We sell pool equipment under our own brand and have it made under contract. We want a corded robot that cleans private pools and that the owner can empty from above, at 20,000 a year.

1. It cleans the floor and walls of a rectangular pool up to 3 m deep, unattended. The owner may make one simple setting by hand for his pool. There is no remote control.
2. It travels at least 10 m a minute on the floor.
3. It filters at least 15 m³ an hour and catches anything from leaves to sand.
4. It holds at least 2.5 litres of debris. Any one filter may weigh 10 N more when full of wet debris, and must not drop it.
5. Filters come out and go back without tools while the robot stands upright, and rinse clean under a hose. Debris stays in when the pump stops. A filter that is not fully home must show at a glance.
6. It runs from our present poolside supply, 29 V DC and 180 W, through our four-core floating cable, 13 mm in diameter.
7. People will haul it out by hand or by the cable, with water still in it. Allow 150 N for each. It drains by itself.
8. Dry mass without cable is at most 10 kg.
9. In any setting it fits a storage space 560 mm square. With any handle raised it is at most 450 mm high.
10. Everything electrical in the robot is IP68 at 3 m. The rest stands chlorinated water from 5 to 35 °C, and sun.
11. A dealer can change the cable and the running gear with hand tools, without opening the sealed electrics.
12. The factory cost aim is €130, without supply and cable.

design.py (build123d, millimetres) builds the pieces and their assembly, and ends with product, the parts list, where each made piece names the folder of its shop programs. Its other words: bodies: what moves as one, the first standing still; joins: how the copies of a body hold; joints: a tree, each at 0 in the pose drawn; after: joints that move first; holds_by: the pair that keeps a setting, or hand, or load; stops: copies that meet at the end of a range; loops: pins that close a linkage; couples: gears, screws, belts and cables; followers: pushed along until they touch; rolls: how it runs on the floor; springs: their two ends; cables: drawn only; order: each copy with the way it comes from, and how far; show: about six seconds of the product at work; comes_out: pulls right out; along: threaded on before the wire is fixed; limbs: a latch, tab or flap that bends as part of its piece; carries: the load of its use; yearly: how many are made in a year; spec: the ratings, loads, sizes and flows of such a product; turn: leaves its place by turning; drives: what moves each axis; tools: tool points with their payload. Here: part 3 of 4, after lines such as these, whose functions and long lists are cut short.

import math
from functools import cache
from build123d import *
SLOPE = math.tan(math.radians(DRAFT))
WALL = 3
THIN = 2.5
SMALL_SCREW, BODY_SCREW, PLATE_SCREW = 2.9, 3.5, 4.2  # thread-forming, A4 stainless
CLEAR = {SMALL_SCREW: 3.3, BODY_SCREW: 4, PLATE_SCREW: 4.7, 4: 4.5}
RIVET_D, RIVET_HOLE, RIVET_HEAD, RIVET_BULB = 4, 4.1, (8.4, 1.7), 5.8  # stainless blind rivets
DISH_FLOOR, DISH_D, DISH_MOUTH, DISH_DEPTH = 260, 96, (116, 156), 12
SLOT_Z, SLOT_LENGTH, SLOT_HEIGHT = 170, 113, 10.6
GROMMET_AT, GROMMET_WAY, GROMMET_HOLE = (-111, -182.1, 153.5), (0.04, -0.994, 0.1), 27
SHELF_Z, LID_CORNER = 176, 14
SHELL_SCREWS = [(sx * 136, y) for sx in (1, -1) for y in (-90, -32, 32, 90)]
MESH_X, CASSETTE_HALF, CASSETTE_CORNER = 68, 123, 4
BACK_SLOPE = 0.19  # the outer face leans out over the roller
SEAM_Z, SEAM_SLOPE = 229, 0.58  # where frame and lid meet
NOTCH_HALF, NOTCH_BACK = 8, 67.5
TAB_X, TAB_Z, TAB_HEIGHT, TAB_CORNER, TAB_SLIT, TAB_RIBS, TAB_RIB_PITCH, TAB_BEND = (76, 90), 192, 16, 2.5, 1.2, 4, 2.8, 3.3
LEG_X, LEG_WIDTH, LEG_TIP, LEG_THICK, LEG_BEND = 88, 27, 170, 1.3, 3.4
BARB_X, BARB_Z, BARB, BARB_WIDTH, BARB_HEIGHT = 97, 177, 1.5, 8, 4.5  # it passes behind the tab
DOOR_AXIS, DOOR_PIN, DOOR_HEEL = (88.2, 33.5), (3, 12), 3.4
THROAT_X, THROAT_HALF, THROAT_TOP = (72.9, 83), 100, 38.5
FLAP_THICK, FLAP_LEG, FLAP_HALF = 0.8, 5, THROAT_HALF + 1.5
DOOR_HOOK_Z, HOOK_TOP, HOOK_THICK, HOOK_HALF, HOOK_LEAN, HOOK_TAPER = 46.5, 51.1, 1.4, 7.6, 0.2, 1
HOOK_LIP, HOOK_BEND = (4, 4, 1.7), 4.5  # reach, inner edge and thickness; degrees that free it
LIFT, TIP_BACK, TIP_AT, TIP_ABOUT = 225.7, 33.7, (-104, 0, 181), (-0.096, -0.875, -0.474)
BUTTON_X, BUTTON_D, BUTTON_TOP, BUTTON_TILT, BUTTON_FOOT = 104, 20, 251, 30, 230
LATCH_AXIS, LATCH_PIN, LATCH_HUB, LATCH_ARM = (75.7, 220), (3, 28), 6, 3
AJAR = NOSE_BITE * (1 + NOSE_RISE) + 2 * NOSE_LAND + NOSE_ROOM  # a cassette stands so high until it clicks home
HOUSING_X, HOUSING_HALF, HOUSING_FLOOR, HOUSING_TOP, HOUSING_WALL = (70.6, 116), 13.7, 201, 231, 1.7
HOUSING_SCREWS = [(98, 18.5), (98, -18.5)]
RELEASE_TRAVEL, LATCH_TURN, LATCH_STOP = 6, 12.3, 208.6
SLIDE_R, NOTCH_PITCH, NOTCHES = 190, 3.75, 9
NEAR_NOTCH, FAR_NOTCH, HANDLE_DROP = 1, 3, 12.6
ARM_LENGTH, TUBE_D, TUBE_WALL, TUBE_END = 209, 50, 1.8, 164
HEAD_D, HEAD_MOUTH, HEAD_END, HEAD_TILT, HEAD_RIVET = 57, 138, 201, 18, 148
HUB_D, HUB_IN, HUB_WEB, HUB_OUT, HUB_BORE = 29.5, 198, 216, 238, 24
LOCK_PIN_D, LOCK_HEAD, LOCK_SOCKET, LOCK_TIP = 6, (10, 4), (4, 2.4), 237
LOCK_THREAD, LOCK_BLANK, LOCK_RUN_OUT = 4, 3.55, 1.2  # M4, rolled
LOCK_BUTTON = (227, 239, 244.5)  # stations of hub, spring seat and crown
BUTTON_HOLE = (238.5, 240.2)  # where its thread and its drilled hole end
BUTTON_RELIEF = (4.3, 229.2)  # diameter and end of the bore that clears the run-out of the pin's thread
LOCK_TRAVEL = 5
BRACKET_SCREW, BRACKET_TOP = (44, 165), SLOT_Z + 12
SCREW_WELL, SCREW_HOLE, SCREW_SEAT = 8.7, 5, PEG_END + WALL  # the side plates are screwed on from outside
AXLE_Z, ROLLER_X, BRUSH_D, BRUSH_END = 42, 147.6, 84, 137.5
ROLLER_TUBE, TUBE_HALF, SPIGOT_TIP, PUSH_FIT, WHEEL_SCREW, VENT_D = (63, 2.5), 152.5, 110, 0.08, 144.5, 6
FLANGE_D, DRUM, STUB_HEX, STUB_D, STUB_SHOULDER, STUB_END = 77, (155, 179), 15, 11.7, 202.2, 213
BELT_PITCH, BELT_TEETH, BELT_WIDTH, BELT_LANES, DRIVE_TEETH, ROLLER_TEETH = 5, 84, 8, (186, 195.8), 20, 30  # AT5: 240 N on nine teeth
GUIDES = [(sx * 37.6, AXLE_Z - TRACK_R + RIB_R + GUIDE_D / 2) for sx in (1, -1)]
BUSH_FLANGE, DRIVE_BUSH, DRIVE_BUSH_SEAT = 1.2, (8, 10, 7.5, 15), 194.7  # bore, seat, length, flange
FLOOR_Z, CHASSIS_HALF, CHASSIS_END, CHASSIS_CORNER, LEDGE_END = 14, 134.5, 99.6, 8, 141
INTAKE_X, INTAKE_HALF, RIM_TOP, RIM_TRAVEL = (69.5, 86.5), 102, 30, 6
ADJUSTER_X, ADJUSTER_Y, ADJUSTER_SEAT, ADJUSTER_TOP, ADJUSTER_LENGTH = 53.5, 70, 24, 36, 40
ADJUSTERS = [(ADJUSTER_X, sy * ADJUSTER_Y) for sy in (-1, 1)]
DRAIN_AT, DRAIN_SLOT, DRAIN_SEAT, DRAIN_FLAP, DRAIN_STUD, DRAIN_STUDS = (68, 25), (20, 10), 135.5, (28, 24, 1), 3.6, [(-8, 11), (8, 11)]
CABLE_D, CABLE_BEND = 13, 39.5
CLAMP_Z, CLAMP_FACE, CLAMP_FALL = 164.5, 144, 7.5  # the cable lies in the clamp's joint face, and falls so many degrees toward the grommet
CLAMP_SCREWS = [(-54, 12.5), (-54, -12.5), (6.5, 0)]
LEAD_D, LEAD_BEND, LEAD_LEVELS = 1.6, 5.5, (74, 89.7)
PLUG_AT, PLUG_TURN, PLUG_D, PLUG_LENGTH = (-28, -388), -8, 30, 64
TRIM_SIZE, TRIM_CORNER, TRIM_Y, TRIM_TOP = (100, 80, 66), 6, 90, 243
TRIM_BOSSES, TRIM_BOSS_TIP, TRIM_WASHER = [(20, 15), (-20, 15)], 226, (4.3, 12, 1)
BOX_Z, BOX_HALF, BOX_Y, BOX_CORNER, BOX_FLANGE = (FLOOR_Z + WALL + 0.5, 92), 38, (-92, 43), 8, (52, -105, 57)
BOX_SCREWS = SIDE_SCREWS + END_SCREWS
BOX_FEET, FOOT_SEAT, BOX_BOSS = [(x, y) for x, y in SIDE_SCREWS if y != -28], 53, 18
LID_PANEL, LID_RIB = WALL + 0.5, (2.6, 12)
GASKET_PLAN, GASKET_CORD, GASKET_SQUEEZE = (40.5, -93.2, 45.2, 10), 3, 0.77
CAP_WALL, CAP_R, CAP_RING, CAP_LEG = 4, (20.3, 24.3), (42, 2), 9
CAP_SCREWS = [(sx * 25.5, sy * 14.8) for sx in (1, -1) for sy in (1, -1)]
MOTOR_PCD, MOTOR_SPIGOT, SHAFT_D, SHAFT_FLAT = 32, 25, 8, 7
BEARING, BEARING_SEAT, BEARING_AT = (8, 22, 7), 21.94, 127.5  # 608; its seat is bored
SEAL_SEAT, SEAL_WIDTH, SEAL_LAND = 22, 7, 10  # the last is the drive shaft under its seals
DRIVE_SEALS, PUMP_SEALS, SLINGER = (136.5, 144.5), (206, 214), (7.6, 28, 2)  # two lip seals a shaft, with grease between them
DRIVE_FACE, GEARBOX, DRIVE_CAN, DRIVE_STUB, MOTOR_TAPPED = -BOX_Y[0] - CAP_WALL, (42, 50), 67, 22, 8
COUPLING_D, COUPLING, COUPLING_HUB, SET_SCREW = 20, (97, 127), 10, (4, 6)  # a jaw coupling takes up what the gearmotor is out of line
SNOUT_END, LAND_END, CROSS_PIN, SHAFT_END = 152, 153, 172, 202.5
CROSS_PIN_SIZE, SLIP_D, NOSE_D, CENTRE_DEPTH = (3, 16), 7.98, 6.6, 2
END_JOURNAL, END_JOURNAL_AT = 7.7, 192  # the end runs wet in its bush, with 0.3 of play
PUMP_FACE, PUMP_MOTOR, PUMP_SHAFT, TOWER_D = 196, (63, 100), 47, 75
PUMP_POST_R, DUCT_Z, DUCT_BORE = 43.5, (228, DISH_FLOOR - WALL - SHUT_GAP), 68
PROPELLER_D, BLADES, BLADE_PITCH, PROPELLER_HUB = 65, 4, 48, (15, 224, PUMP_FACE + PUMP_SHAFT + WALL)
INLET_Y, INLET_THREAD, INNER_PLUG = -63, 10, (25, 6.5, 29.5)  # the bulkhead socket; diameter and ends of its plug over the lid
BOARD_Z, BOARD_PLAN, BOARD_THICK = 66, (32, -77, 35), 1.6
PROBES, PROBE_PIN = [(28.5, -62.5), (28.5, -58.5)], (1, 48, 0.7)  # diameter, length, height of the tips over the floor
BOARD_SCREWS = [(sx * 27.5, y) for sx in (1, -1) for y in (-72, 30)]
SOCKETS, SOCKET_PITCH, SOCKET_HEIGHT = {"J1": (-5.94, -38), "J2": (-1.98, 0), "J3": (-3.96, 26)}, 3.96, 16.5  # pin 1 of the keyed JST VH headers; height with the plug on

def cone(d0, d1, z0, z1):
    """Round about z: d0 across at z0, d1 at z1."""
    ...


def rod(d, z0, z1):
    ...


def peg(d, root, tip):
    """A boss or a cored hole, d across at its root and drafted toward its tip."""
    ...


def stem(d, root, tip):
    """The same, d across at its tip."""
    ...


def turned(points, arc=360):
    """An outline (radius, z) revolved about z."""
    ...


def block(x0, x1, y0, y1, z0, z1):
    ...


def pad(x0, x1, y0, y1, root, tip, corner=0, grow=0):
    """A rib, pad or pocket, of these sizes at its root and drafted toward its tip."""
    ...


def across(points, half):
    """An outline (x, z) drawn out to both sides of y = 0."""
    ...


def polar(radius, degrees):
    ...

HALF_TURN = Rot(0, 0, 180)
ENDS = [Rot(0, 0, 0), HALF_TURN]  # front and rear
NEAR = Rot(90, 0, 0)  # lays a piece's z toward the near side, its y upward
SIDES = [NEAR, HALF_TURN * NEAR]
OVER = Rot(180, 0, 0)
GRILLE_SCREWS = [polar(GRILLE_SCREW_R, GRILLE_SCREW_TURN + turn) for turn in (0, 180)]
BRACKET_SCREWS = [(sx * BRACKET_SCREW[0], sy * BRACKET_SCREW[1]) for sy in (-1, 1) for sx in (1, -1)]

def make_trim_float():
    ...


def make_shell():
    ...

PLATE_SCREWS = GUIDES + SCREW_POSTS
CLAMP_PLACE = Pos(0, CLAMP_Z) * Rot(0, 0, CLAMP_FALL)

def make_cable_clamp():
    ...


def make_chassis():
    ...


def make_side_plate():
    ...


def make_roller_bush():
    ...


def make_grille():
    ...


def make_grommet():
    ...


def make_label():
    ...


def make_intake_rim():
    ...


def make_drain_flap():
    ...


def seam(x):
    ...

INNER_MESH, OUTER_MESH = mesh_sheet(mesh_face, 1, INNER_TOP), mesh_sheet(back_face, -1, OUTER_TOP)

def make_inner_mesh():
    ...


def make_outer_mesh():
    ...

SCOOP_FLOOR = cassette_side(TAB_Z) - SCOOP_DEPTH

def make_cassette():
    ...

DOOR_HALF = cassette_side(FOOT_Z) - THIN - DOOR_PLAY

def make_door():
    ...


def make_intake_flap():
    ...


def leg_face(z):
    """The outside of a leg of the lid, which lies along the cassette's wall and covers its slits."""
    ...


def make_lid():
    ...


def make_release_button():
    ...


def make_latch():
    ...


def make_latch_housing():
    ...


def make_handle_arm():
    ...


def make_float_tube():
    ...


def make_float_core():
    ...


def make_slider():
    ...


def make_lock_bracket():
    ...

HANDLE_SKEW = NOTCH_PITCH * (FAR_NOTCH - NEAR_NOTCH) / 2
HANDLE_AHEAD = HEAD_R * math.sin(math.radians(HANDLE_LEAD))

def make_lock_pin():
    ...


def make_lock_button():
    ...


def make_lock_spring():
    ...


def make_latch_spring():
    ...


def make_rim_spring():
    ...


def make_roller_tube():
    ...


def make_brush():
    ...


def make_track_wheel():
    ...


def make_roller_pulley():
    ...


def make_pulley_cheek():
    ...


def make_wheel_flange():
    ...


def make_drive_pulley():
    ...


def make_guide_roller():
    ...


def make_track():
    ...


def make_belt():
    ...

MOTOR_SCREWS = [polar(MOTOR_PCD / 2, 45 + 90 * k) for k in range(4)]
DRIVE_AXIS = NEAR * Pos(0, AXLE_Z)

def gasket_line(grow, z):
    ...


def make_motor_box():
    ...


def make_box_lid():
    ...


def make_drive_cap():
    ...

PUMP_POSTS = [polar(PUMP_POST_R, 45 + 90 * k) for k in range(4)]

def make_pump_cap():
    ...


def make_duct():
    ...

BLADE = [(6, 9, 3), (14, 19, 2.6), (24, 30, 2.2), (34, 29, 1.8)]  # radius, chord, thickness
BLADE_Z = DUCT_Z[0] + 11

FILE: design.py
def blade_chord(radius, y):
    return Vector(radius, y, BLADE_Z - y * BLADE_PITCH / (2 * math.pi * radius))


@cache
def make_propeller():
    (d, low, top), sections = PROPELLER_HUB, []
    for radius, chord, thick in BLADE:
        up, down = [[blade_chord(radius, y) + Vector(0, 0, way * t / 2) for y, t in ((-chord / 2, 1.1), (0, thick), (chord / 2, 1.1))] for way in (1, -1)]
        sections.append(Wire([Edge.make_spline(up), Edge.make_line(up[-1], down[-1]), Edge.make_spline(down[::-1]), Edge.make_line(down[0], up[0])]))
    with BuildPart() as propeller:
        with PolarLocations(0, BLADES):
            add(Solid.make_loft(sections))
        add(rod(PROPELLER_D, low, top), mode=Mode.INTERSECT)
        add([peg(d, BLADE_Z, top), peg(d, BLADE_Z, low + 8), cone(d - 1, d - 0.2, low, low + 8)])
        flat = SHAFT_FLAT - SHAFT_D / 2 + 0.07
        add([stem(SHAFT_D + 0.14, low, top - WALL) - pad(flat, 9, -9, 9, top - WALL, top - 15), rod(CLEAR[4], low, top)], mode=Mode.SUBTRACT)
    return propeller.part


SHAFT_START, FLAT_END, LAND_START = COUPLING[1] - COUPLING_HUB, BEARING_AT - 0.3, BEARING_AT + BEARING[2]


@cache
def make_drive_shaft():
    slip, seat, land, end = SLIP_D / 2, SHAFT_D / 2, SEAL_LAND / 2, END_JOURNAL / 2
    with BuildPart() as shaft:  # the bearing goes on from the inner end; the seals go on from the other, clear of the cross hole
        with BuildSketch(Plane.XZ):
            Polygon((0, SHAFT_START), (slip - 0.5, SHAFT_START), (slip, SHAFT_START + 0.5), (slip, BEARING_AT), (seat, BEARING_AT), (seat, LAND_START),
                    (land, LAND_START), (land, LAND_END), (slip, LAND_END + 3), (slip, END_JOURNAL_AT - 0.5), (end, END_JOURNAL_AT), (end, SHAFT_END - 2),
                    (NOSE_D / 2, SHAFT_END), (CENTRE_DEPTH / math.sqrt(3), SHAFT_END), (0, SHAFT_END - CENTRE_DEPTH), align=None)
        revolve(axis=Axis.Z)
        add(block(SHAFT_FLAT - seat, SHAFT_D, -SHAFT_D, SHAFT_D, SHAFT_START, FLAT_END), mode=Mode.SUBTRACT)
        add(Pos(0, 0, CROSS_PIN) * Rot(0, 90, 0) * rod(CROSS_PIN_SIZE[0] - 0.02, -SHAFT_D, SHAFT_D), mode=Mode.SUBTRACT)
    return shaft.part


def make_board():
    half, y0, y1 = BOARD_PLAN
    with BuildPart() as board:
        with BuildSketch():
            with Locations((0, (y0 + y1) / 2)):
                Rectangle(2 * half, y1 - y0)
            with Locations(*BOARD_SCREWS):
                Circle(1.6, mode=Mode.SUBTRACT)
            with Locations(*PROBES):
                Circle(PROBE_PIN[0] / 2 + 0.1, mode=Mode.SUBTRACT)
        extrude(amount=BOARD_THICK)
    return board.part


# Bought parts

def motor_face():
    """What the two motors have in common: four M4 holes round the shaft."""
    return [rod(SHAFT_D + 0.2, -MOTOR_TAPPED, 3), *[Pos(at) * rod(4, -MOTOR_TAPPED, 0) for at in MOTOR_SCREWS]]


def motor_shaft(length, flat):
    with BuildPart() as shaft:
        add(turned([(0, -MOTOR_TAPPED), (SHAFT_D / 2, -MOTOR_TAPPED), (SHAFT_D / 2, length - 0.4), (SHAFT_D / 2 - 0.4, length), (0, length)]))
        add(block(SHAFT_FLAT - SHAFT_D / 2, SHAFT_D, -SHAFT_D, SHAFT_D, length - flat, length), mode=Mode.SUBTRACT)
    return shaft.part


def make_gearbox():
    d, length = GEARBOX
    with BuildPart() as gearbox:
        add(rod(d, -length, 0))
        chamfer(gearbox.edges().filter_by(GeomType.CIRCLE), 0.4)
        add(rod(MOTOR_SPIGOT, 0, 2.5))
        add(motor_face(), mode=Mode.SUBTRACT)
    return gearbox.part


DRIVE_TAG = (13.8, 0, -GEARBOX[1] - DRIVE_CAN - 2.5)
PUMP_TAG = (20, 0, -PUMP_MOTOR[1] - 2.5)


def motor_tags(at):
    x, _, z = at
    return [block(sx * x - 0.25, sx * x + 0.25, -1.9, 1.9, z - 3.5, z + 3.5) for sx in (1, -1)]


def make_drive_motor():
    end = -GEARBOX[1] - DRIVE_CAN
    with BuildPart() as motor:
        add(rod(GEARBOX[0] - 0.2, end, -GEARBOX[1]))
        fillet(motor.edges().group_by(Axis.Z)[0], 1.25)
        add([rod(13.4, end - 2, end), *motor_tags(DRIVE_TAG)])
    return motor.part


def make_gearmotor_shaft():
    return motor_shaft(DRIVE_STUB, 16)


def make_pump_motor():
    d, length = PUMP_MOTOR
    with BuildPart() as motor:
        add(rod(d, -length, 0))
        chamfer(motor.edges().filter_by(GeomType.CIRCLE), 1)
        add([rod(MOTOR_SPIGOT, 0, 2.5), rod(22, -length - 3, -length), *motor_tags(PUMP_TAG)])
        add([*motor_face(), *[rod(d + 1, z, z + 0.5) - rod(d - 0.8, z, z + 0.5) for z in (-12, 16 - length)]], mode=Mode.SUBTRACT)
    return motor.part


def make_pump_shaft():
    with BuildPart() as shaft:
        add(motor_shaft(PUMP_SHAFT, 15 - WALL))
        add(rod(4, PUMP_SHAFT - 10, PUMP_SHAFT), mode=Mode.SUBTRACT)
    return shaft.part


def make_shaft_seal(bore):
    r, h, w = bore / 2, (SEAL_SEAT - bore) / 2, SEAL_WIDTH
    ring = [(0.93, 0), (1, 0.1), (1, 0.9), (0.93, 1), (0.76, 1), (0.72, 0.95), (0.72, 0.28)]
    lip = [(0.3, 0.28), (0.25, 0.42), (0.3, 0.56), (0.3, 0.76), (0.36, 0.8), (0.36, 0.88), (0.3, 0.95), (0.23, 0.95), (0, 0.72), (0.205, 0.28), (0.22, 0)]
    with BuildPart() as seal:
        with BuildSketch(Plane.XZ):
            Polygon(*[(r + a * h, b * w) for a, b in ring], *[(r + a * w, b * w) for a, b in lip], align=None)
            with Locations((r + 0.34 * w, 0.66 * w)):
                Circle(0.07 * w)  # garter spring
        revolve(axis=Axis.Z)
    return seal.part


def ring(bore, outside, length):
    with BuildPart() as tube:
        with BuildSketch():
            Circle(outside / 2)
            Circle(bore / 2, mode=Mode.SUBTRACT)
        extrude(amount=length)
    return tube.part


def make_float_washer():
    return ring(*TRIM_WASHER)


def make_bearing_inner():
    return ring(BEARING[0], 12.5, BEARING[2])


def make_bearing_outer():
    return ring(12.9, *BEARING[1:])


def make_slinger():
    return ring(*SLINGER)


JAW_R, JAWS = 6, COUPLING[1] - COUPLING[0] - 2 * COUPLING_HUB

SET_SCREW_PLACE = Pos(SHAFT_FLAT - SHAFT_D / 2 + SET_SCREW[1], 0, COUPLING_HUB / 2) * Rot(0, 90, 0)


def jaws(first, low, top):
    """Two opposite sectors of the coupling, each 45 degrees wide."""
    sector = turned([(JAW_R, low), (COUPLING_D / 2, low), (COUPLING_D / 2, top), (JAW_R, top)], 45)
    return [Rot(0, 0, first + turn) * sector for turn in (0, 180)]


def make_coupling_hub():
    with BuildPart() as hub:
        add([rod(COUPLING_D, 0, COUPLING_HUB), *jaws(22.5, COUPLING_HUB, COUPLING_HUB + JAWS - 1)])
        add(rod(SHAFT_D + 0.02, 0, COUPLING_HUB) - block(SHAFT_FLAT - SHAFT_D / 2 + 0.02, SHAFT_D, -SHAFT_D, SHAFT_D, 0, COUPLING_HUB), mode=Mode.SUBTRACT)
        add(SET_SCREW_PLACE * rod(SET_SCREW[0], -SET_SCREW[1] - 1, 2), mode=Mode.SUBTRACT)
    return hub.part


def make_coupling_spider():
    low, top = COUPLING_HUB + 1.2, COUPLING_HUB + JAWS - 1.2
    with BuildPart() as spider:
        add(rod(COUPLING_D - 0.4, low, top) - rod(SHAFT_D + 0.6, low, top))
        add(jaws(22.5, low, top) + jaws(112.5, low, top), mode=Mode.SUBTRACT)
    return spider.part


def make_probe_pin():
    return make_pin(*PROBE_PIN[:2])


def make_drive_bush():
    bore, seat, length, flange = DRIVE_BUSH
    with BuildPart() as bush:
        with BuildSketch(Plane.XZ):
            Polygon((bore / 2, 1 - length), (seat / 2 - 0.46, 1 - length), (seat / 2, 1.8 - length), (seat / 2, 0), (flange / 2, 0), (flange / 2, 1),
                    (bore / 2 + 0.3, 1), (bore / 2, 0.7), align=None)
        revolve(axis=Axis.Z)
    return bush.part


def make_cap_ring():
    with BuildPart() as o_ring:
        Torus(sum(CAP_RING) / 2, CAP_RING[1] / 2)
    return o_ring.part


def make_gasket():
    path = gasket_line(0, 0)
    with BuildPart() as gasket:
        with BuildSketch(Plane(path @ 0, z_dir=path % 0)):
            Circle(GASKET_CORD / 2)
        sweep(path=path)
    return gasket.part


def spanner_flats(size, low, top):
    return Solid.extrude(Face(Wire.make_polygon([(*polar(size / math.sqrt(3), 60 * k), low) for k in range(6)])), (0, 0, top - low))


def nut_body(size, low, top):
    r, edge = 0.578 * size, math.copysign(0.05 * size, top - low)
    return spanner_flats(size, low, top) & turned([(0, low), (r, low), (r, top - edge), (r - abs(edge), top), (0, top)])


INLET_PINS = [(sx * 2.5, sy * 2.5) for sx, sy in ((-1, 1), (-1, -1), (1, -1), (1, 1))]


def make_inlet():
    """A bulkhead socket with four pins and a key, potted, and tight when it is open."""
    _, low, _ = INNER_PLUG
    with BuildPart() as socket:
        add([nut_body(25, 1, low), turned([(0, -INLET_THREAD), (9.3, -INLET_THREAD), (10, 0.7 - INLET_THREAD), (10, low + 10), (0, low + 10)])])
        add(rod(14, low, low + 10) - block(6, 8, -1, 1, low, low + 10), mode=Mode.SUBTRACT)
        with Locations(*INLET_PINS):
            add(rod(1.6, low, low + 7))
    return socket.part


def make_inlet_seal():
    return ring(20.2, 25, 1)


def make_inlet_nut():
    with BuildPart() as nut:
        add(nut_body(26, -LID_PANEL, -LID_PANEL - 5))
        add(rod(20, -12, 0), mode=Mode.SUBTRACT)
    return nut.part


def make_inner_plug():
    """Moulded on the cable's inner end, with its screw sleeve."""
    d, low, top = INNER_PLUG
    with BuildPart() as plug:
        add(turned([(0, low), (d / 2, low), (d / 2, low + 13), (d / 2 - 3, low + 14), (CABLE_D / 2 + 1.5, top), (0, top)]))
        with PolarLocations(d / 2 + 0.6, 12):
            add(rod(2.6, low, low + 14), mode=Mode.SUBTRACT)
        add(rod(20, low, low + 10) - (rod(13.9, low, low + 10) - block(5.9, 8, -1.1, 1.1, low, low + 10)), mode=Mode.SUBTRACT)
        with Locations(*INLET_PINS):
            add(rod(1.6, low, low + 7.5), mode=Mode.SUBTRACT)
    return plug.part


def make_plug():
    """Moulded on the cable's end, with four pins and three keys"""
    r, end = PLUG_D / 2, PLUG_LENGTH
    with BuildPart() as plug:
        add(turned([(0, 0), (8, 0), (10, 18), (r - 2, 22), (r, 26), (r, end - 16), (r - 4, end - 16), (r - 4, end), (r - 6, end), (r - 6, end - 12), (0, end - 12)]))
        with PolarLocations(4.5, 4, 45):
            add(rod(2.5, end - 12, end - 2))
        with PolarLocations(r - 4, 3):
            add(block(-1, 2, -1.5, 1.5, end - 5, end - 2))
    return plug.part


PAN_HEAD = {SMALL_SCREW: (5.5, 2.4), BODY_SCREW: (6.6, 2.9), PLATE_SCREW: (8, 3.5), 4: (8, 3.1)}


def pan_screw(d, length, point, tip):
    r, (head, high) = d / 2, PAN_HEAD[d]
    with BuildPart() as screw:
        with BuildSketch(Plane.XZ):
            with BuildLine():
                Polyline((0.33 * head, high), (0, high), (0, -length), (tip / 2, -length), (r, point - length), (r, 0), (head / 2, 0), (head / 2, 0.55 * high))
                SagittaArc((head / 2, 0.55 * high), (0.33 * head, high), -0.06 * high)
            make_face()
        revolve(axis=Axis.Z)
        with PolarLocations(0, 2, angular_range=180):
            add(across([(-0.27 * head, high), (-0.1 * head, 0.45 * high), (0.1 * head, 0.45 * high), (0.27 * head, high)], 0.06 * head), mode=Mode.SUBTRACT)
    return screw.part


def make_tapping_screw(d, length):
    return pan_screw(d, length, 0.8 * d, 0.2 * d)


def make_machine_screw(length):
    return pan_screw(4, length, 0.5, 3.1)


def make_blind_rivet(grip):
    """As set, with the stub of its mandrel."""
    r, (head, crown) = RIVET_D / 2, RIVET_HEAD
    with BuildPart() as rivet:
        with BuildSketch(Plane.XZ):
            with BuildLine():
                Polyline((1.2, crown), (1.2, 0.5), (0, 0.5), (0, -grip - 5.6), (1.4, -grip - 5.6), (2.15, -grip - 4), (RIVET_BULB / 2, -grip - 1.6), (RIVET_BULB / 2 - 0.3, -grip - 0.2),
                         (r, -grip), (r, 0), (head / 2, 0), (head / 2, 0.6))
                SagittaArc((head / 2, 0.6), (1.2, crown), -0.25)
            make_face()
        revolve(axis=Axis.Z)
    return rivet.part


def make_lock_nut():
    with BuildPart() as nut:
        with BuildSketch():
            RegularPolygon(3.5, 6, major_radius=False)
        extrude(amount=3.2)
        add(turned([(0, 0), (3.5, 0), (4.1, 0.45), (4.1, 2.75), (3.5, 3.2), (0, 3.2)]), mode=Mode.INTERSECT)
        add(turned([(0, 3.2), (3.3, 3.2), (3.3, 4.4), (2.8, 5), (0, 5)]))
        add(rod(4, 0, 5), mode=Mode.SUBTRACT)
    return nut.part


def make_cap_screw():
    with BuildPart() as screw:
        add(turned([(0, -10), (1.55, -10), (2, -9.5), (2, 0), (3.5, 0), (3.5, 3.6), (3.15, 4), (0, 4)]))
        add(spanner_flats(3, 1.8, 4), mode=Mode.SUBTRACT)
    return screw.part


def make_set_screw():
    d, length = SET_SCREW
    with BuildPart() as screw:
        add(turned([(0, -length), (d / 2 - 0.5, -length), (d / 2, 0.55 - length), (d / 2, 0), (0, 0)]))
        add(spanner_flats(d / 2, -2.5, 0), mode=Mode.SUBTRACT)
    return screw.part


def make_pin(d, length):
    with BuildPart() as pin:
        add(rod(d, 0, length))
        chamfer(pin.edges().filter_by(GeomType.CIRCLE), 0.3)
    return pin.part


# Places

def point(place, *at):
    return [round(v, 3) for v in (place * Pos(*at)).position]


def way(place, *along):
    return [round(v, 5) for v in (place * Pos(*along)).position - place.position]


HOME = Pos()
FACING = [HOME, OVER]  # toward the near and the far side, for what is built by station
ROLLERS = [Pos(sx * ROLLER_X, 0, AXLE_Z) * NEAR for sx in (1, -1)]
GUIDE_PLACES = [side * Pos(at) for side in SIDES for at in GUIDES]
CASSETTES = [Pos(0, 0, AJAR), Location(TIP_AT, TIP_ABOUT, TIP_BACK) * Pos(-Vector(TIP_AT)) * Pos(0, 0, LIFT) * HALF_TURN]
PIVOT = Pos(0, 0, SLOT_Z) * Rot(0, 0, -HANDLE_SKEW) * Pos(HANDLE_AHEAD, 0, 0)
HANDLE = PIVOT * Rot(0, HANDLE_DROP, 0) * NEAR
ARMS = [HANDLE * facing for facing in FACING]
SLIDER_LEAD = math.degrees(math.asin(HANDLE_AHEAD / SLIDE_R))
SLIDER_SET = [SLIDER_LEAD - HANDLE_SKEW, SLIDER_LEAD + HANDLE_SKEW]  # degrees ahead of the middle, near and far
SLIDERS = [Pos(0, 0, SLOT_Z) * Rot(0, 0, sign * turn) * side for sign, turn, side in zip((1, -1), SLIDER_SET, SIDES)]
BRACKETS = [Pos(0, 0, SLOT_Z) * side for side in SIDES]
TRIM_SEATS = [end * Pos(x, TRIM_Y + y, TRIM_BOSS_TIP) * OVER for end in ENDS for x, y in TRIM_BOSSES]
GROMMET = Location(Plane(GROMMET_AT, z_dir=GROMMET_WAY))
GEARMOTOR, PUMP, INLET = DRIVE_AXIS * Pos(0, 0, DRIVE_FACE), Pos(0, 0, PUMP_FACE), Pos(0, INLET_Y, BOX_Z[1] + LID_PANEL)
HUBS = [DRIVE_AXIS * Pos(0, 0, end) * facing for end, facing in zip(COUPLING, FACING)]
CLAMP = NEAR * CLAMP_PLACE
ADJUSTER_PLACES = [end * Pos(at) for end in ENDS for at in ADJUSTERS]
BOARD = Pos(0, 0, BOARD_Z)
PLUG = Pos(*PLUG_AT, PLUG_D / 2) * Rot(0, 0, PLUG_TURN) * Rot(0, 90, 0)
CAP_FACES = [GEARMOTOR * Pos(0, 0, CAP_WALL), PUMP * Pos(0, 0, CAP_WALL)]
ARM_HEAD = HEAD_D / 2 - 0.1 + SLOPE * (HEAD_RIVET + RIVET_D - HEAD_MOUTH + 5)

if __name__ == "__main__":
    shell, chassis, side_plate, grille, grommet, label = make_shell(), make_chassis(), make_side_plate(), make_grille(), make_grommet(), make_label()
    intake_rim, rim_spring, drain_flap, trim_float = make_intake_rim(), make_rim_spring(), make_drain_flap(), make_trim_float()
    cassette, inner_mesh, outer_mesh, door, intake_flap = make_cassette(), make_inner_mesh(), make_outer_mesh(), make_door(), make_intake_flap()
    lid, release_button, latch, latch_housing, latch_spring = make_lid(), make_release_button(), make_latch(), make_latch_housing(), make_latch_spring()
    handle_arm, float_tube, float_core, slider, lock_bracket = make_handle_arm(), make_float_tube(), make_float_core(), make_slider(), make_lock_bracket()
    lock_pin, lock_button, lock_spring = make_lock_pin(), make_lock_button(), make_lock_spring()
    roller_tube, brush, track_wheel, roller_pulley = make_roller_tube(), make_brush(), make_track_wheel(), make_roller_pulley()
    pulley_cheek, wheel_flange, guide_roller, track, belt = make_pulley_cheek(), make_wheel_flange(), make_guide_roller(), make_track(), make_belt()
    motor_box, box_lid, drive_cap, pump_cap, duct, propeller = make_motor_box(), make_box_lid(), make_drive_cap(), make_pump_cap(), make_duct(), make_propeller()
    drive_shaft, drive_pulley, board = make_drive_shaft(), make_drive_pulley(), make_board()
    gearbox, drive_motor, gearmotor_shaft, pump_motor, pump_shaft = make_gearbox(), make_drive_motor(), make_gearmotor_shaft(), make_pump_motor(), make_pump_shaft()
    bearing_inner, bearing_outer, cap_ring, gasket = make_bearing_inner(), make_bearing_outer(), make_cap_ring(), make_gasket()
    drive_seal, pump_seal, slinger, probe_pin = make_shaft_seal(SEAL_LAND), make_shaft_seal(SHAFT_D), make_slinger(), make_probe_pin()
    roller_bush, drive_bush, coupling_hub, coupling_spider = make_roller_bush(), make_drive_bush(), make_coupling_hub(), make_coupling_spider()
    inlet, inlet_seal, inlet_nut, inner_plug, cable_clamp, plug = make_inlet(), make_inlet_seal(), make_inlet_nut(), make_inner_plug(), make_cable_clamp(), make_plug()
    small_screw, body_screw, adjuster_nut = make_tapping_screw(SMALL_SCREW, 9.5), make_tapping_screw(BODY_SCREW, 13), make_lock_nut()
    arm_rivet, wheel_screw = make_blind_rivet(ARM_HEAD - TUBE_D / 2 + TUBE_WALL + 0.1), make_tapping_screw(BODY_SCREW, 9.5)
    box_screw, plate_screw, motor_screw, set_screw = make_tapping_screw(BODY_SCREW, 16), make_tapping_screw(PLATE_SCREW, 38), make_cap_screw(), make_set_screw()
    adjuster, propeller_screw, float_washer = make_machine_screw(ADJUSTER_LENGTH), make_machine_screw(10), make_float_washer()
    cross_pin, door_pin, latch_pin = make_pin(*CROSS_PIN_SIZE), make_pin(*DOOR_PIN), make_pin(*LATCH_PIN)
    assembly = Compound(children=[
        HOME * chassis,  # Chassis-1
        HOME * shell,  # Shell-1
        *[Pos(*at, SHELF_Z) * body_screw for at in SHELL_SCREWS],  # Shell screw
        *[side * side_plate for side in SIDES],  # Side plate
        *[side * Pos(*at, SCREW_SEAT) * plate_screw for side in SIDES for at in PLATE_SCREWS],  # Plate screw
        Pos(0, 0, DISH_FLOOR) * grille,  # Grille-1
        *[Pos(*at, DISH_FLOOR + 1.6) * small_screw for at in GRILLE_SCREWS],  # Grille screw
        GROMMET * grommet,  # Grommet-1
        HOME * label,  # Rating plate-1
        *[end * Pos(0, TRIM_Y, TRIM_TOP - TRIM_SIZE[2] / 2) * trim_float for end in ENDS],  # Trim float
        *[place * float_washer for place in TRIM_SEATS],  # Float washer
        *[place * Pos(0, 0, TRIM_WASHER[2]) * body_screw for place in TRIM_SEATS],  # Float screw
        PLUG * plug,  # Plug-1
        INLET * inner_plug,  # Inner plug-1
        CLAMP * cable_clamp,  # Cable clamp-1
        *[CLAMP * Pos(*at, CLAMP_FACE + WALL) * body_screw for at in CLAMP_SCREWS],  # Clamp screw
        *[end * intake_rim for end in ENDS],  # Intake rim
        *[place * Pos(0, 0, FLOOR_Z) * rim_spring for place in ADJUSTER_PLACES],  # Rim spring
        *[place * Pos(0, 0, FLOOR_Z - THIN) * OVER * adjuster for place in ADJUSTER_PLACES],  # Adjuster
        *[place * Pos(0, 0, ADJUSTER_TOP + RIM_TRAVEL) * adjuster_nut for place in ADJUSTER_PLACES],  # Adjuster nut
        *[side * Pos(sx * DRAIN_AT[0], DRAIN_AT[1], DRAIN_SEAT) * drain_flap for side in SIDES for sx in (1, -1)],  # Drain flap
        *[place * cassette for place in CASSETTES],  # Cassette
        *[place * INNER_MESH[0] * inner_mesh for place in CASSETTES],  # Inner mesh
        *[place * OUTER_MESH[0] * outer_mesh for place in CASSETTES],  # Outer mesh
        *[place * door for place in CASSETTES],  # Door
        *[place * NEAR * Pos(DOOR_AXIS) * facing * Pos(0, 0, DOOR_HALF - 8) * door_pin for place in CASSETTES for facing in FACING],  # Door pin
        *[place * Pos(0, 0, THROAT_TOP) * NEAR * intake_flap for place in CASSETTES],  # Intake flap
        *[place * lid for place in CASSETTES],  # Lid
        *[place * Pos(BUTTON_X, 0, BUTTON_FOOT) * release_button for place in CASSETTES],  # Release button
        *[place * NEAR * Pos(LATCH_AXIS) * latch for place in CASSETTES],  # Latch
        *[place * NEAR * Pos(*LATCH_AXIS, -LATCH_PIN[1] / 2) * latch_pin for place in CASSETTES],  # Latch pin
        *[place * Pos(BUTTON_X, 0, HOUSING_FLOOR + 2) * latch_spring for place in CASSETTES],  # Latch spring
        *[place * latch_housing for place in CASSETTES],  # Latch housing
        *[place * Pos(*at, HOUSING_TOP - 2.3) * OVER * small_screw for place in CASSETTES for at in HOUSING_SCREWS],  # Housing screw
        *[place * handle_arm for place in ARMS],  # Handle arm
        HANDLE * Pos(ARM_LENGTH, 0, 0) * float_tube,  # Float tube-1
        HANDLE * Pos(ARM_LENGTH, 0, 0) * float_core,  # Float core-1
        *[place * Pos(ARM_LENGTH - ARM_HEAD, 0, HEAD_RIVET) * Rot(0, -90, 0) * arm_rivet for place in ARMS],  # Arm rivet
        *[place * lock_pin for place in ARMS],  # Lock pin
        *[place * lock_button for place in ARMS],  # Lock button
        *[place * Pos(0, 0, HUB_WEB) * lock_spring for place in ARMS],  # Lock spring
        *[place * slider for place in SLIDERS],  # Slider
        *[place * lock_bracket for place in BRACKETS],  # Lock bracket
        *[Pos(*at, BRACKET_TOP - WALL) * OVER * body_screw for at in BRACKET_SCREWS],  # Bracket screw
        *[place * roller_tube for place in ROLLERS],  # Roller tube
        *[place * brush for place in ROLLERS],  # Brush
        *[place * facing * track_wheel for place in ROLLERS for facing in FACING],  # Track wheel
        *[place * facing * end * Pos(ROLLER_TUBE[0] / 2, 0, WHEEL_SCREW) * Rot(0, 90, 0) * wheel_screw for place in ROLLERS for facing in FACING for end in ENDS],  # Wheel screw
        *[place * roller_pulley for place in ROLLERS],  # Roller pulley
        *[place * pulley_cheek for place in ROLLERS],  # Pulley cheek
        *[place * OVER * wheel_flange for place in ROLLERS],  # Wheel flange
        *[Pos(sx * ROLLER_X, 0, AXLE_Z) * side * roller_bush for sx in (1, -1) for side in SIDES],  # Roller bush
        *[place * guide_roller for place in GUIDE_PLACES],  # Guide roller
        *[side * Pos(0, AXLE_Z, sum(DRUM) / 2) * track for side in SIDES],  # Track
        *[DRIVE_AXIS * end * Pos(0, 0, lane) * belt for end, lane in zip(ENDS, BELT_LANES)],  # Belt
        DRIVE_AXIS * drive_pulley,  # Drive pulley-1
        DRIVE_AXIS * drive_shaft,  # Drive shaft-1
        DRIVE_AXIS * Pos(-CROSS_PIN_SIZE[1] / 2, 0, CROSS_PIN) * Rot(0, 90, 0) * cross_pin,  # Cross pin-1
        *[place * coupling_hub for place in HUBS],  # Coupling hub
        HUBS[0] * coupling_spider,  # Coupling spider-1
        *[place * SET_SCREW_PLACE * set_screw for place in HUBS],  # Set screw
        DRIVE_AXIS * Pos(0, 0, DRIVE_BUSH_SEAT) * OVER * drive_bush,  # Drive bush-1
        DRIVE_AXIS * Pos(0, 0, BEARING_AT) * bearing_inner,  # Bearing inner ring-1
        DRIVE_AXIS * Pos(0, 0, BEARING_AT) * bearing_outer,  # Bearing outer ring-1
        *[DRIVE_AXIS * Pos(0, 0, station) * drive_seal for station in DRIVE_SEALS],  # Drive seal
        *[Pos(0, 0, z) * pump_seal for z in PUMP_SEALS],  # Pump seal
        Pos(0, 0, PROPELLER_HUB[1] - SLINGER[2]) * slinger,  # Slinger-1
        DRIVE_AXIS * drive_cap,  # Drive cap-1
        HOME * pump_cap,  # Pump cap-1
        *[place * Pos(0, 0, -GASKET_SQUEEZE * CAP_RING[1] / 2) * cap_ring for place in CAP_FACES],  # Cap O-ring
        *[place * Pos(*at, CAP_LEG + WALL) * body_screw for place in CAP_FACES for at in CAP_SCREWS],  # Cap screw
        *[place * Pos(at) * motor_screw for place in CAP_FACES for at in MOTOR_SCREWS],  # Motor screw
        HOME * motor_box,  # Motor box-1
        HOME * box_lid,  # Box lid-1
        Pos(0, 0, BOX_Z[1] - GASKET_SQUEEZE * GASKET_CORD / 2) * gasket,  # Box gasket-1
        *[Pos(*at, BOX_Z[1] + LID_PANEL) * box_screw for at in BOX_SCREWS],  # Box screw
        *[Pos(*at, FOOT_SEAT - WALL) * OVER * box_screw for at in BOX_FEET],  # Foot screw
        GEARMOTOR * gearbox,  # Gearbox-1
        GEARMOTOR * drive_motor,  # Drive motor-1
        GEARMOTOR * gearmotor_shaft,  # Gearmotor shaft-1
        PUMP * pump_motor,  # Pump motor-1
        PUMP * pump_shaft,  # Pump shaft-1
        HOME * propeller,  # Propeller-1
        Pos(0, 0, PROPELLER_HUB[2]) * propeller_screw,  # Propeller screw-1
        HOME * duct,  # Duct-1
        *[Pos(*at, DUCT_Z[0] + THIN) * body_screw for at in PUMP_POSTS],  # Duct screw
        BOARD * board,  # Board-1
        *[BOARD * Pos(*at, BOARD_THICK) * small_screw for at in BOARD_SCREWS],  # Board screw
        *[Pos(*at, BOX_Z[0] + WALL + PROBE_PIN[2]) * probe_pin for at in PROBES],  # Probe pin
        INLET * inlet,  # Inlet-1
        INLET * inlet_seal,  # Inlet seal-1
        INLET * inlet_nut,  # Inlet nut-1
    ])


# The product

def made(folder, material, finish, **more):
    return {"folder": folder, "material": material, "finish": finish, **more}


def bought(name, material, finish, grams, **more):
    return {"bought": name, "material": material, "finish": finish, "grams": grams, **more}


def fastener(name):
    return {"bought": name, "material": "stainless steel 316", "finish": "stainless steel"}


def thread(d, pitch, start, end, male=False):
    return {"male": male, "d": d, "pitch": pitch, "from": list(start), "to": list(end)}


def copies(name, *numbers):
    return [f"{name}-{n}" for n in numbers]


def every(name, count):
    return copies(name, *range(1, count + 1))


def pair(name, n):
    """The two copies that belong to the nth of two."""
    return copies(name, 2 * n - 1, 2 * n)


def put(names, come_from=None, travel=None, **more):
    names = [names] if isinstance(names, str) else names
    return {"put": names, **({"from": list(come_from), "travel": travel} if come_from else {}), **more}


def hinge(name, on, place, axis=(0, 0, 1), **more):
    return {"name": name, "type": "hinge", "on": on, "moves": name, "at": point(place, 0, 0, 0), "axis": way(place, *axis), **more}


def slide(name, on, place, travel, **more):
    return {**hinge(name, on, place), "type": "slide", "range": travel, **more}


GREY, BLUE, WHITE, DARK = "#c4c4c0 plastic", "#0f62b8 plastic", "#f0eef2 plastic", "#3a3c40 plastic"
ACETAL, GLASS_PP, STAINLESS = "acetal (POM)", "PP-GF30", "stainless steel"
GEARMOTOR_NAME = "planetary gear motor 42 mm, 24 V, 110 rpm, 2.7 N m"
PUMP_MOTOR_NAME = "brushed DC motor 63 mm, 24 V, 90 W, 2800 rpm, 0.3 N m, with ball bearings and a hard-chromed stainless shaft"
SEAL_NAME = "rotary shaft seal {} x 22 x 7 for 1 bar, FKM, with dust lip and stainless spring, packed with waterproof grease"
FACE_THREADS = [thread(4, 0.7, (*at, 0), (*at, -MOTOR_TAPPED)) for at in MOTOR_SCREWS]
UP, DOWN, OUT, AWAY = (0, 0, 1), (0, 0, -1), (0, -1, 0), (0, 1, 0)
BOTH_ENDS = list(zip((1, 2), ("front", "rear")))
BOTH_SIDES = list(zip((1, 2), ("near", "far")))
REAR_HOME = {"rear cassette.turn": -TIP_BACK, "rear cassette.slide": -LIFT}
LOCKS_PRESSED = {"near lock": -LOCK_TRAVEL, "far lock": -LOCK_TRAVEL}


def cassette_joints(n, end):
    place, body, lid = CASSETTES[n - 1], f"{end} cassette", f"{end} lid"
    lifted_out = {"front release": -RELEASE_TRAVEL, "front cassette": 290} if n == 1 else {}
    return [slide(lid, body, place * Pos(LEG_X, 0, SEAM_Z), [0, 60], comes_out=True, holds_by="hand",  # its barbs hold it until the tabs are pressed; then it is lifted off
                  after={**{f"{end} {side} {limb}": bend for _, side in BOTH_SIDES for limb, bend in (("leg", LEG_BEND), ("tab", TAB_BEND))}, **lifted_out}),
            slide(f"{end} release", lid, place * Pos(BUTTON_X, 0, BUTTON_FOOT), [-RELEASE_TRAVEL, 0], holds_by=[f"Latch-{n}", f"Release button-{n}"]),
            hinge(f"{end} latch", lid, place * NEAR * Pos(LATCH_AXIS), DOWN, range=[0, LATCH_TURN]),
            hinge(f"{end} door", body, place * NEAR * Pos(DOOR_AXIS), range=[0, 108], holds_by=[f"Door-{n}", f"Cassette-{n}"], after={f"{end} hook": HOOK_BEND, **lifted_out})]


def lid_limbs(n, end, side, sy):
    """A thumb presses the tab, and with it the lid's leg, whose barb leaves its window."""
    place, name, (root, tip), half, top = CASSETTES[n - 1], f"{end} {side}", TAB_X, TAB_HEIGHT / 2 + 0.05, seam(LEG_X + LEG_WIDTH / 2 + 1) - 0.3
    y0, y1 = sorted((sy * (leg_face(LEG_TIP) - 3), sy * (CASSETTE_HALF + 1)))
    y2, y3 = sorted((sy * (leg_face(LEG_TIP) - 3), sy * (leg_face(BARB_Z) + BARB + 0.1)))
    return [{"name": f"{name} leg", "of": f"Lid-{n}", "box": [[LEG_X - LEG_WIDTH / 2 - 1, y2, LEG_TIP - 1], [LEG_X + LEG_WIDTH / 2 + 1, y3, top]],
             "at": point(place, LEG_X, sy * (leg_face(top) - 1), top), "axis": way(place, -sy, 0, 0), "range": [0, LEG_BEND]},
            {"name": f"{name} tab", "of": f"Cassette-{n}", "box": [[root + 0.3, y0, TAB_Z - half], [tip + 0.05, y1, TAB_Z + half]],
             "at": point(place, root + 0.3, sy * (SCOOP_FLOOR - 0.65), TAB_Z), "axis": way(place, 0, 0, -sy), "range": [0, TAB_BEND], "after": {f"{name} leg": LEG_BEND}}]


def cassette_limbs(n, end):
    hook, root, place = NOTCH_BACK - 0.3 - HOOK_THICK / 2, THROAT_X[1] + 0.5, CASSETTES[n - 1]
    return [{"name": f"{end} hook", "of": f"Door-{n}", "box": [[hook - 6, -NOTCH_HALF, DOOR_AXIS[1] + 0.5], [hook + 2.6, NOTCH_HALF, HOOK_TOP + 1]],
             "at": point(place, hook, 0, DOOR_AXIS[1] + 0.5), "axis": way(place, *OUT), "range": [0, HOOK_BEND]},
            {"name": f"{end} flap", "of": f"Intake flap-{n}", "box": [[THROAT_X[0] - 2, -0.1, -FLAP_HALF - 1], [root, FLAP_THICK + 0.1, FLAP_HALF + 1]],
             "at": point(place, root, 0, THROAT_TOP + FLAP_THICK), "axis": way(place, *AWAY), "range": [0, 70]},
            *lid_limbs(n, end, "near", -1), *lid_limbs(n, end, "far", 1)]


def adjuster_joint(k):
    turns = -360 * RIM_TRAVEL / 0.7
    return {**hinge(f"adjuster {k}", "frame", ADJUSTER_PLACES[k - 1] * Pos(0, 0, FLOOR_Z)), "type": "screw", "pitch": 0.7, "range": [turns, 0],
            **({"after": {f"adjuster {k + 1}": turns}} if k % 2 else {})}


def cassette_steps(n, end):
    to = lambda *along: way(CASSETTES[n - 1], *along)
    return [
        {"group": f"{end} latch", "steps": [put(f"Latch housing-{n}"), put(f"Latch spring-{n}", to(*UP), 30), put(f"Latch-{n}", to(*UP), 30), put(f"Latch pin-{n}", to(*OUT), 30)]},
        {"group": f"{end} lid", "steps": [put(f"Lid-{n}"), put(f"Release button-{n}", to(*DOWN), 40), put(f"@{end} latch", to(*DOWN), 60), put(pair("Housing screw", n), to(*DOWN), 40)]},
        {"group": f"{end} door", "steps": [put(f"Door-{n}"), put(f"Intake flap-{n}", to(*UP), 20)]},
        {"group": f"{end} cassette", "steps": [
            put([f"Inner mesh-{n}", f"Outer mesh-{n}"]), put(f"Cassette-{n}", to(*DOWN), 220), put(f"@{end} door", to(-BACK_SLOPE, 0, -1), 30),
            put(f"Door pin-{2 * n - 1}", to(*OUT), 15), put(f"Door pin-{2 * n}", to(*AWAY), 15), put(f"@{end} lid", to(*UP), 60)]}]


def roller_steps(n, end):
    near, far = pair("Track wheel", n)
    screws = [put(copies("Wheel screw", first, first + 2), (sx, 0, 0), 15) for first, sx in ((4 * n - 3, 1), (4 * n - 2, -1))]
    return [{"group": f"{end} roller", "steps": [put(f"Roller tube-{n}"), put(f"Brush-{n}", OUT, 300), put(near, OUT, 50), put(far, AWAY, 50), *screws]},
            put(f"@{end} roller", (3 - 2 * n, 0, 0), 90)]


MOTOR_UNIT = [
    {"group": "drive shaft", "steps": [put("Drive shaft-1"), put(["Bearing outer ring-1", "Bearing inner ring-1"], AWAY, 20), put("Coupling hub-2", AWAY, 12),
                                       put("Set screw-2", (1, 0, 0), 10)]},
    {"group": "drive cap", "steps": [put("Drive cap-1"), put("@drive shaft", AWAY, 115), put("Drive seal-1", OUT, 70), put("Drive seal-2", OUT, 62)]},
    {"group": "pump cap", "steps": [put("Pump cap-1"), put("Pump seal-1", UP, 20), put("Pump seal-2", UP, 12)]},
    {"group": "board", "steps": [put("Board-1"), put(every("Probe pin", 2), DOWN, 10)]},
    {"group": "box lid", "steps": [
        put("Box lid-1"), put(["Pump motor-1", "Pump shaft-1"], DOWN, 180), put(copies("Motor screw", 5, 6, 7, 8), UP, 15), put("Cap O-ring-2", UP, 50),
        put("@pump cap", UP, 50), put(copies("Cap screw", 5, 6, 7, 8), UP, 20), put("Slinger-1", UP, 25), put("Propeller-1", UP, 25), put("Propeller screw-1", UP, 15),
        put("Duct-1", UP, 30), put(every("Duct screw", 4), UP, 35), put("Inlet seal-1", UP, 5), put("Inlet-1", UP, 15), put("Inlet nut-1", DOWN, 30)]},
    {"group": "motor unit", "steps": [
        put("Motor box-1"),
        put(["Gearbox-1", "Drive motor-1", "Gearmotor shaft-1"], turn={"at": point(GEARMOTOR, 0, GEARBOX[0] / 2, 0), "axis": [1, 0, 0], "angle": 35},
            path=[[0, 12, 8.4], [0, 0, 90]]),
        put(copies("Motor screw", 1, 2, 3, 4), OUT, 15), put("Coupling hub-1", OUT, 15), put("Set screw-1", (1, 0, 0), 10), put("Coupling spider-1", OUT, 12),
        put("Cap O-ring-1", OUT, 30), put("@drive cap", OUT, 30), put(copies("Cap screw", 1, 2, 3, 4), OUT, 20), put("@board", UP, 80), put(every("Board screw", 4), UP, 30),
        put("Box gasket-1", UP, 10), put("@box lid", UP, 40), put(every("Box screw", 8), UP, 20)]}]

SHELL_UNIT = [
    {"group": "handle", "steps": [put("Float tube-1"), put("Float core-1", way(HANDLE, *UP), 320), *[put(f"Handle arm-{n}", way(ARMS[n - 1], *UP), 30) for n in (1, 2)],
                                  put(every("Arm rivet", 2), way(HANDLE, -1, 0, 0), 15)]},
    {"group": "shell", "steps": [
        put("Shell-1"), put("Rating plate-1", OUT, 10), *[put(f"Slider-{n}", way(SLIDERS[n - 1], *DOWN), 15) for n in (1, 2)],
        *[put(f"Lock bracket-{n}", path=[way(SIDES[n - 1], 0, 0, -35), [0, 0, -100]]) for n in (1, 2)], put(every("Bracket screw", 4), DOWN, 20),
        put("@handle", way(PIVOT, 1, 0, 0), 260),
        *[step for n, arm in zip((1, 2), ARMS) for step in (put(f"Lock pin-{n}", way(arm, *DOWN), 70), put(f"Lock spring-{n}", way(arm, *UP), 30), put(f"Lock button-{n}", way(arm, *UP), 20))],
        put(every("Trim float", 2), DOWN, 160), put(every("Float washer", 4), DOWN, 60), put(every("Float screw", 4), DOWN, 70)]}]


def socket_pin(socket, pin):
    x, y = SOCKETS[socket]
    return [x + pin * SOCKET_PITCH, y, BOARD_Z + BOARD_THICK + SOCKET_HEIGHT]


def laid(corners, radius):
    """Stations along straight runs that are joined by bends of one radius."""
    corners = [Vector(corner) for corner in corners]
    runs = [(b - a).normalized() for a, b in zip(corners, corners[1:])]
    stations = [(corners[0], runs[0])]
    for corner, before, after in zip(corners[1:], runs, runs[1:]):
        reach = radius * math.tan(math.radians(before.get_angle(after)) / 2)
        stations += [(corner - before * reach, before), (corner + after * reach, after)]
    stations.append((corners[-1], runs[-1]))
    apart = [station for k, station in enumerate(stations) if k == 0 or (station[0] - stations[k - 1][0]).length > 0.5]
    return [["frame", [round(v, 2) for v in at], [round(v, 4) for v in along]] for at, along in apart]


def lead(finish, socket, pin, *corners):
    """A wire that ends in its plug on the board"""
    x, y, z = socket_pin(socket, pin)
    return {"d": LEAD_D, "finish": f"{finish} plastic", "through": laid([*corners, (x, y, LEAD_LEVELS[1]), (x, y, z)], LEAD_BEND)}

def inlet_lead(finish, pin):
    (low, high), (x, y, z), end = LEAD_LEVELS, point(INLET, *INLET_PINS[pin], -INLET_THREAD), socket_pin("J1", pin)[0]
    out, back = (26, -18) if pin in (0, 3) else (30, -14)
    out = math.copysign(out, x)
    return lead(finish, "J1", pin, (x, y, z), (x, y, low), (out, y, low), (out, y, high), (out, back, high), (end, back, high))


def pump_lead(finish, pin):
    side, (low, high), out, back = 2 * pin - 1, LEAD_LEVELS, 31.5, 34
    x, y, z = point(PUMP, side * PUMP_TAG[0], 0, PUMP_TAG[2] - 3.5)
    return lead(finish, "J2", pin, (x, y, z), (x, y, low), (side * out, y, low), (side * out, back, low), (side * out, back, high), (side * 12, back, high))


def drive_lead(finish, pin):
    side, past, end = 2 * pin - 1, BOARD_PLAN[2] + 2.6, socket_pin("J3", 2 * pin)[0]
    x, y, z = point(GEARMOTOR, side * DRIVE_TAG[0], 1.9, DRIVE_TAG[2] - 2)
    return lead(finish, "J3", 2 * pin, (x, y, z), (x, y, z + 4), (end, past, BOARD_Z - 2), (end, past, LEAD_LEVELS[1]))


# Supply: 29 V, 6.3 A from the poolside unit, by the plug and the floating cable, through the bulkhead socket to J1 and an 8 A fuse. That unit's switch cuts everything.
# Rails: 29 V for the two motors, pulsed down to 24 V; 5 V, 50 mA from the board's regulator for its controller.
# Pump motor, about 2 A at work and 4.6 A at its rated torque: low-side MOSFET with flywheel diode, shunt and its amplifier, two leads from the two-way J2.
# Drive motor, about 1 A at work and 2.8 A at its rated torque: 0.2 ohm H-bridge with a 3.4 A limit, two leads from the outer pins of the three-way J3. The controller keeps their sum under 6.3 A.
# The cable's two data cores end on J1. The leak probe is two pins that reach from the board to the box's floor. There is no brake and no encoder.
# J3 is plugged in the open box; the leads of J1 and J2 have 120 mm loops, and are plugged with the lid held beside it.
# The cable is a spare part that carries its grommet: its inner plug passes the shell's hole and the chassis port, and the shell slides down it once it is clamped.
CABLE_CORNERS = [point(INLET, 0, 0, INNER_PLUG[2]), (0, INLET_Y, CLAMP_Z), (0, -CLAMP_FACE, CLAMP_Z),
                 point(GROMMET, 0, 0, (GROMMET_AT[1] + CLAMP_FACE) / -GROMMET_WAY[1]), point(GROMMET, 0, 0, 3.5)]
CABLES = [
    {"d": CABLE_D, "finish": "#b4b4b0 rubber", "through": [
        *laid(CABLE_CORNERS, CABLE_BEND), ["frame", [-109, -219, 143], [0.08, -0.73, -0.68]], ["frame", [-93, -320, 42], [0.15, -0.68, -0.72]],
        ["frame", point(PLUG, 0, 0, 0), way(PLUG, *UP)]]},
    *[inlet_lead(finish, pin) for pin, finish in enumerate(("red", "black", "white", "blue"))],
    *[wire(finish, pin) for wire in (pump_lead, drive_lead) for pin, finish in enumerate(("red", "black"))]]

product = {
    "name": "Top-access pool cleaning robot",
    "yearly": 20000,
    "pieces": {
        "Chassis": made("chassis", "ABS", GREY, threads=[thread(4, 0.7, point(place, 0, 0, ADJUSTER_TOP), point(place, 0, 0, ADJUSTER_SEAT)) for place in ADJUSTER_PLACES]),
        "Shell": made("shell", "ASA", GREY),
        "Side plate": made("side_plate", "ASA", BLUE),
        "Grille": made("grille", "ASA", BLUE),
        "Grommet": made("grommet", "rubber EPDM", "black rubber"),
        "Cable clamp": made("cable_clamp", "ABS", GREY),
        "Intake rim": made("intake_rim", "ABS", DARK),
        "Rim spring": made("rim_spring", "stainless steel 316", STAINLESS),
        "Trim float": made("trim_float", "foam", "white foam"),
        "Drain flap": made("drain_flap", "rubber EPDM", "black rubber"),
        "Cassette": made("cassette", "PP", WHITE),
        "Inner mesh": made("inner_mesh", "fabric", "#cdd0d5 fabric"),
        "Outer mesh": made("outer_mesh", "fabric", "#cdd0d5 fabric"),
        "Door": made("door", "PP", WHITE),
        "Intake flap": made("intake_flap", "rubber EPDM", "grey rubber"),
        "Lid": made("lid", "ASA", GREY),
        "Release button": made("release_button", ACETAL, BLUE),
        "Latch": made("latch", ACETAL, GREY),
        "Latch spring": made("latch_spring", "stainless steel 316", STAINLESS),
        "Latch housing": made("latch_housing", "ABS", GREY),
        "Handle arm": made("handle_arm", "ASA", BLUE),
        "Float tube": made("float_tube", "PVC", "#dcdcde plastic"),
        "Float core": made("float_core", "foam", "white foam"),
        "Lock pin": made("lock_pin", "stainless steel 316", STAINLESS, threads=[thread(LOCK_THREAD, 0.7, (0, 0, LOCK_TIP), (0, 0, LOCK_BUTTON[0] + LOCK_RUN_OUT), True)]),
        "Lock button": made("lock_button", ACETAL, "#d8d6d2 plastic", threads=[thread(LOCK_THREAD, 0.7, (0, 0, BUTTON_RELIEF[1]), (0, 0, BUTTON_HOLE[0]))]),
        "Lock spring": made("lock_spring", "stainless steel 316", STAINLESS),
        "Slider": made("slider", ACETAL, BLUE),
        "Lock bracket": made("lock_bracket", ACETAL, DARK),
        "Roller tube": made("roller_tube", "PVC", "grey plastic"),
        "Brush": made("brush", "foam", "#9fa3a8 foam"),
        "Track wheel": made("track_wheel", ACETAL, WHITE),
        "Roller pulley": made("roller_pulley", ACETAL, WHITE),
        "Pulley cheek": made("pulley_cheek", ACETAL, WHITE),
        "Wheel flange": made("wheel_flange", ACETAL, WHITE),
        "Roller bush": made("roller_bush", "HDPE", DARK),
        "Guide roller": made("guide_roller", ACETAL, WHITE),
        "Track": made("track", "rubber EPDM", "#5a5c60 rubber"),
        "Drive pulley": made("drive_pulley", ACETAL, WHITE),
        "Drive shaft": made("drive_shaft", "stainless steel 316", STAINLESS),
        "Drive cap": made("drive_cap", GLASS_PP, DARK),
        "Pump cap": made("pump_cap", GLASS_PP, DARK),
        "Motor box": made("motor_box", GLASS_PP, DARK),
        "Box lid": made("box_lid", GLASS_PP, DARK),
        "Propeller": made("propeller", GLASS_PP, "#d8d8d8 plastic"),
        "Duct": made("duct", "ABS", DARK),
        "Board": made("board", "FR4", "green"),
        "Gearbox": bought(GEARMOTOR_NAME, "steel and zinc", "steel", 350, threads=FACE_THREADS),
        "Drive motor": bought(GEARMOTOR_NAME, "zinc steel", "grey zinc steel", 340),
        "Gearmotor shaft": bought(GEARMOTOR_NAME, "steel C45", "steel", 11.8),
        "Pump motor": bought(PUMP_MOTOR_NAME, "zinc steel", "grey zinc steel", 1280, threads=FACE_THREADS),
        "Pump shaft": bought(PUMP_MOTOR_NAME, "stainless steel 316", STAINLESS, 20, threads=[thread(4, 0.7, (0, 0, PUMP_SHAFT), (0, 0, PUMP_SHAFT - 10))]),
        "Drive seal": bought(SEAL_NAME.format(SEAL_LAND), "rubber FKM", "brown rubber", 4.8),
        "Pump seal": bought(SEAL_NAME.format(SHAFT_D), "rubber FKM", "brown rubber", 5.1),
        "Slinger": bought("slinger washer 28 x 2 for an 8 mm shaft, EPDM", "rubber EPDM", "black rubber", 1.3),
        "Coupling hub": bought("jaw coupling hub D20, 5 N m, 8 mm D bore, tapped M4", "aluminium 6061-T6", "aluminium", 9,
                               threads=[thread(SET_SCREW[0], 0.7, (COUPLING_D / 2, 0, COUPLING_HUB / 2), (SHAFT_FLAT - SHAFT_D / 2, 0, COUPLING_HUB / 2))]),
        "Coupling spider": bought("jaw coupling spider D20, 5 N m, polyurethane 98 Shore A", "TPU", "red rubber", 1.7),
        "Probe pin": bought("contact pin 1 x 48, tinned brass", "brass C260", "tin", 0.32),
        "Bearing inner ring": {"bought": "BEARING 608"},
        "Bearing outer ring": {"bought": "BEARING 608"},
        "Drive bush": bought("flanged plain bush 8 x 10 x 7.5, flange 15, plastic", "filled pa6 with solid lubricant", "dark grey plastic", 0.45),
        "Belt": bought("timing belt AT5, 8 wide, endless, 420 long, 84 teeth, polyurethane with aramid cords", "rubber", "#c98a2b rubber", 9.5, flexible=True),
        "Cap O-ring": {"bought": "ORING 42x2", "material": "rubber EPDM"},
        "Box gasket": bought("O-ring 130 x 3, EPDM, laid in a rectangular groove", "rubber EPDM", "black rubber", 3.6),
        "Inlet": bought("bulkhead socket M20 x 1.5, 4 pins, keyed, 50 V, 10 A, IP68 mated or open, with four 150 mm leads", "pa6", "black plastic", 16,
                        threads=[thread(20, 1.5, (0, 0, 1), (0, 0, -INLET_THREAD), True), thread(20, 1.5, (0, 0, INNER_PLUG[1] + 10), (0, 0, INNER_PLUG[1]), True)]),
        "Inlet seal": bought("flat sealing ring M20, 25 x 1, EPDM", "rubber EPDM", "black rubber", 0.2),
        "Inlet nut": bought("locknut M20 x 1.5, nylon", "pa6", "black plastic", 1.6, threads=[thread(20, 1.5, (0, 0, -LID_PANEL), (0, 0, -LID_PANEL - 5))]),
        "Inner plug": bought("underwater cable plug with M20 screw sleeve, 4 pins, keyed, 50 V, 10 A, IP68, moulded on", "PVC", "black plastic", 14,
                             threads=[thread(20, 1.5, (0, 0, INNER_PLUG[1]), (0, 0, INNER_PLUG[1] + 10))]),
        "Plug": bought("twist-lock cable plug, 4 pins, 3 keys, 50 V, 10 A, moulded on", "PVC", "black plastic", 45),
        "Rating plate": bought("self-adhesive polyester label 50 x 23, blank", "PET", "#b8b8bc plastic", 0.5),
        **{name: fastener("TAPPING 2.9x9.5") for name in ("Grille screw", "Housing screw", "Board screw")},
        "Arm rivet": bought("blind rivet 4 x 10, dome, stainless steel A4, grip 4.5 to 6.5", "stainless steel 316", STAINLESS, 1.5, set=True),
        "Wheel screw": fastener("TAPPING 3.5x9.5"),
        **{name: fastener("TAPPING 3.5x13") for name in ("Shell screw", "Bracket screw", "Cap screw", "Duct screw", "Float screw", "Clamp screw")},
        "Float washer": bought("large washer ISO7093 M4, 12 x 1, stainless steel A4", "stainless steel 316", STAINLESS, 0.79),
        **{name: fastener("TAPPING 3.5x16") for name in ("Box screw", "Foot screw")},
        "Plate screw": fastener("TAPPING 4.2x38"),
        "Motor screw": fastener("ISO4762 M4x10"),
        "Set screw": fastener("ISO4026 M4x6"),
        "Adjuster": fastener(f"ISO7045 M4x{ADJUSTER_LENGTH}"),
        "Adjuster nut": fastener("ISO10511 M4"),
        "Propeller screw": fastener("ISO7045 M4x10"),
        "Cross pin": fastener("ISO2338 3x16"),
        "Door pin": bought("grooved pin 3 x 12, half-length grooves, stainless steel A4, ISO 8745", "stainless steel 316", STAINLESS, 0.66),
        "Latch pin": bought("grooved pin 3 x 28, half-length reverse grooves, stainless steel A4, ISO 8741", "stainless steel 316", STAINLESS, 1.55)},
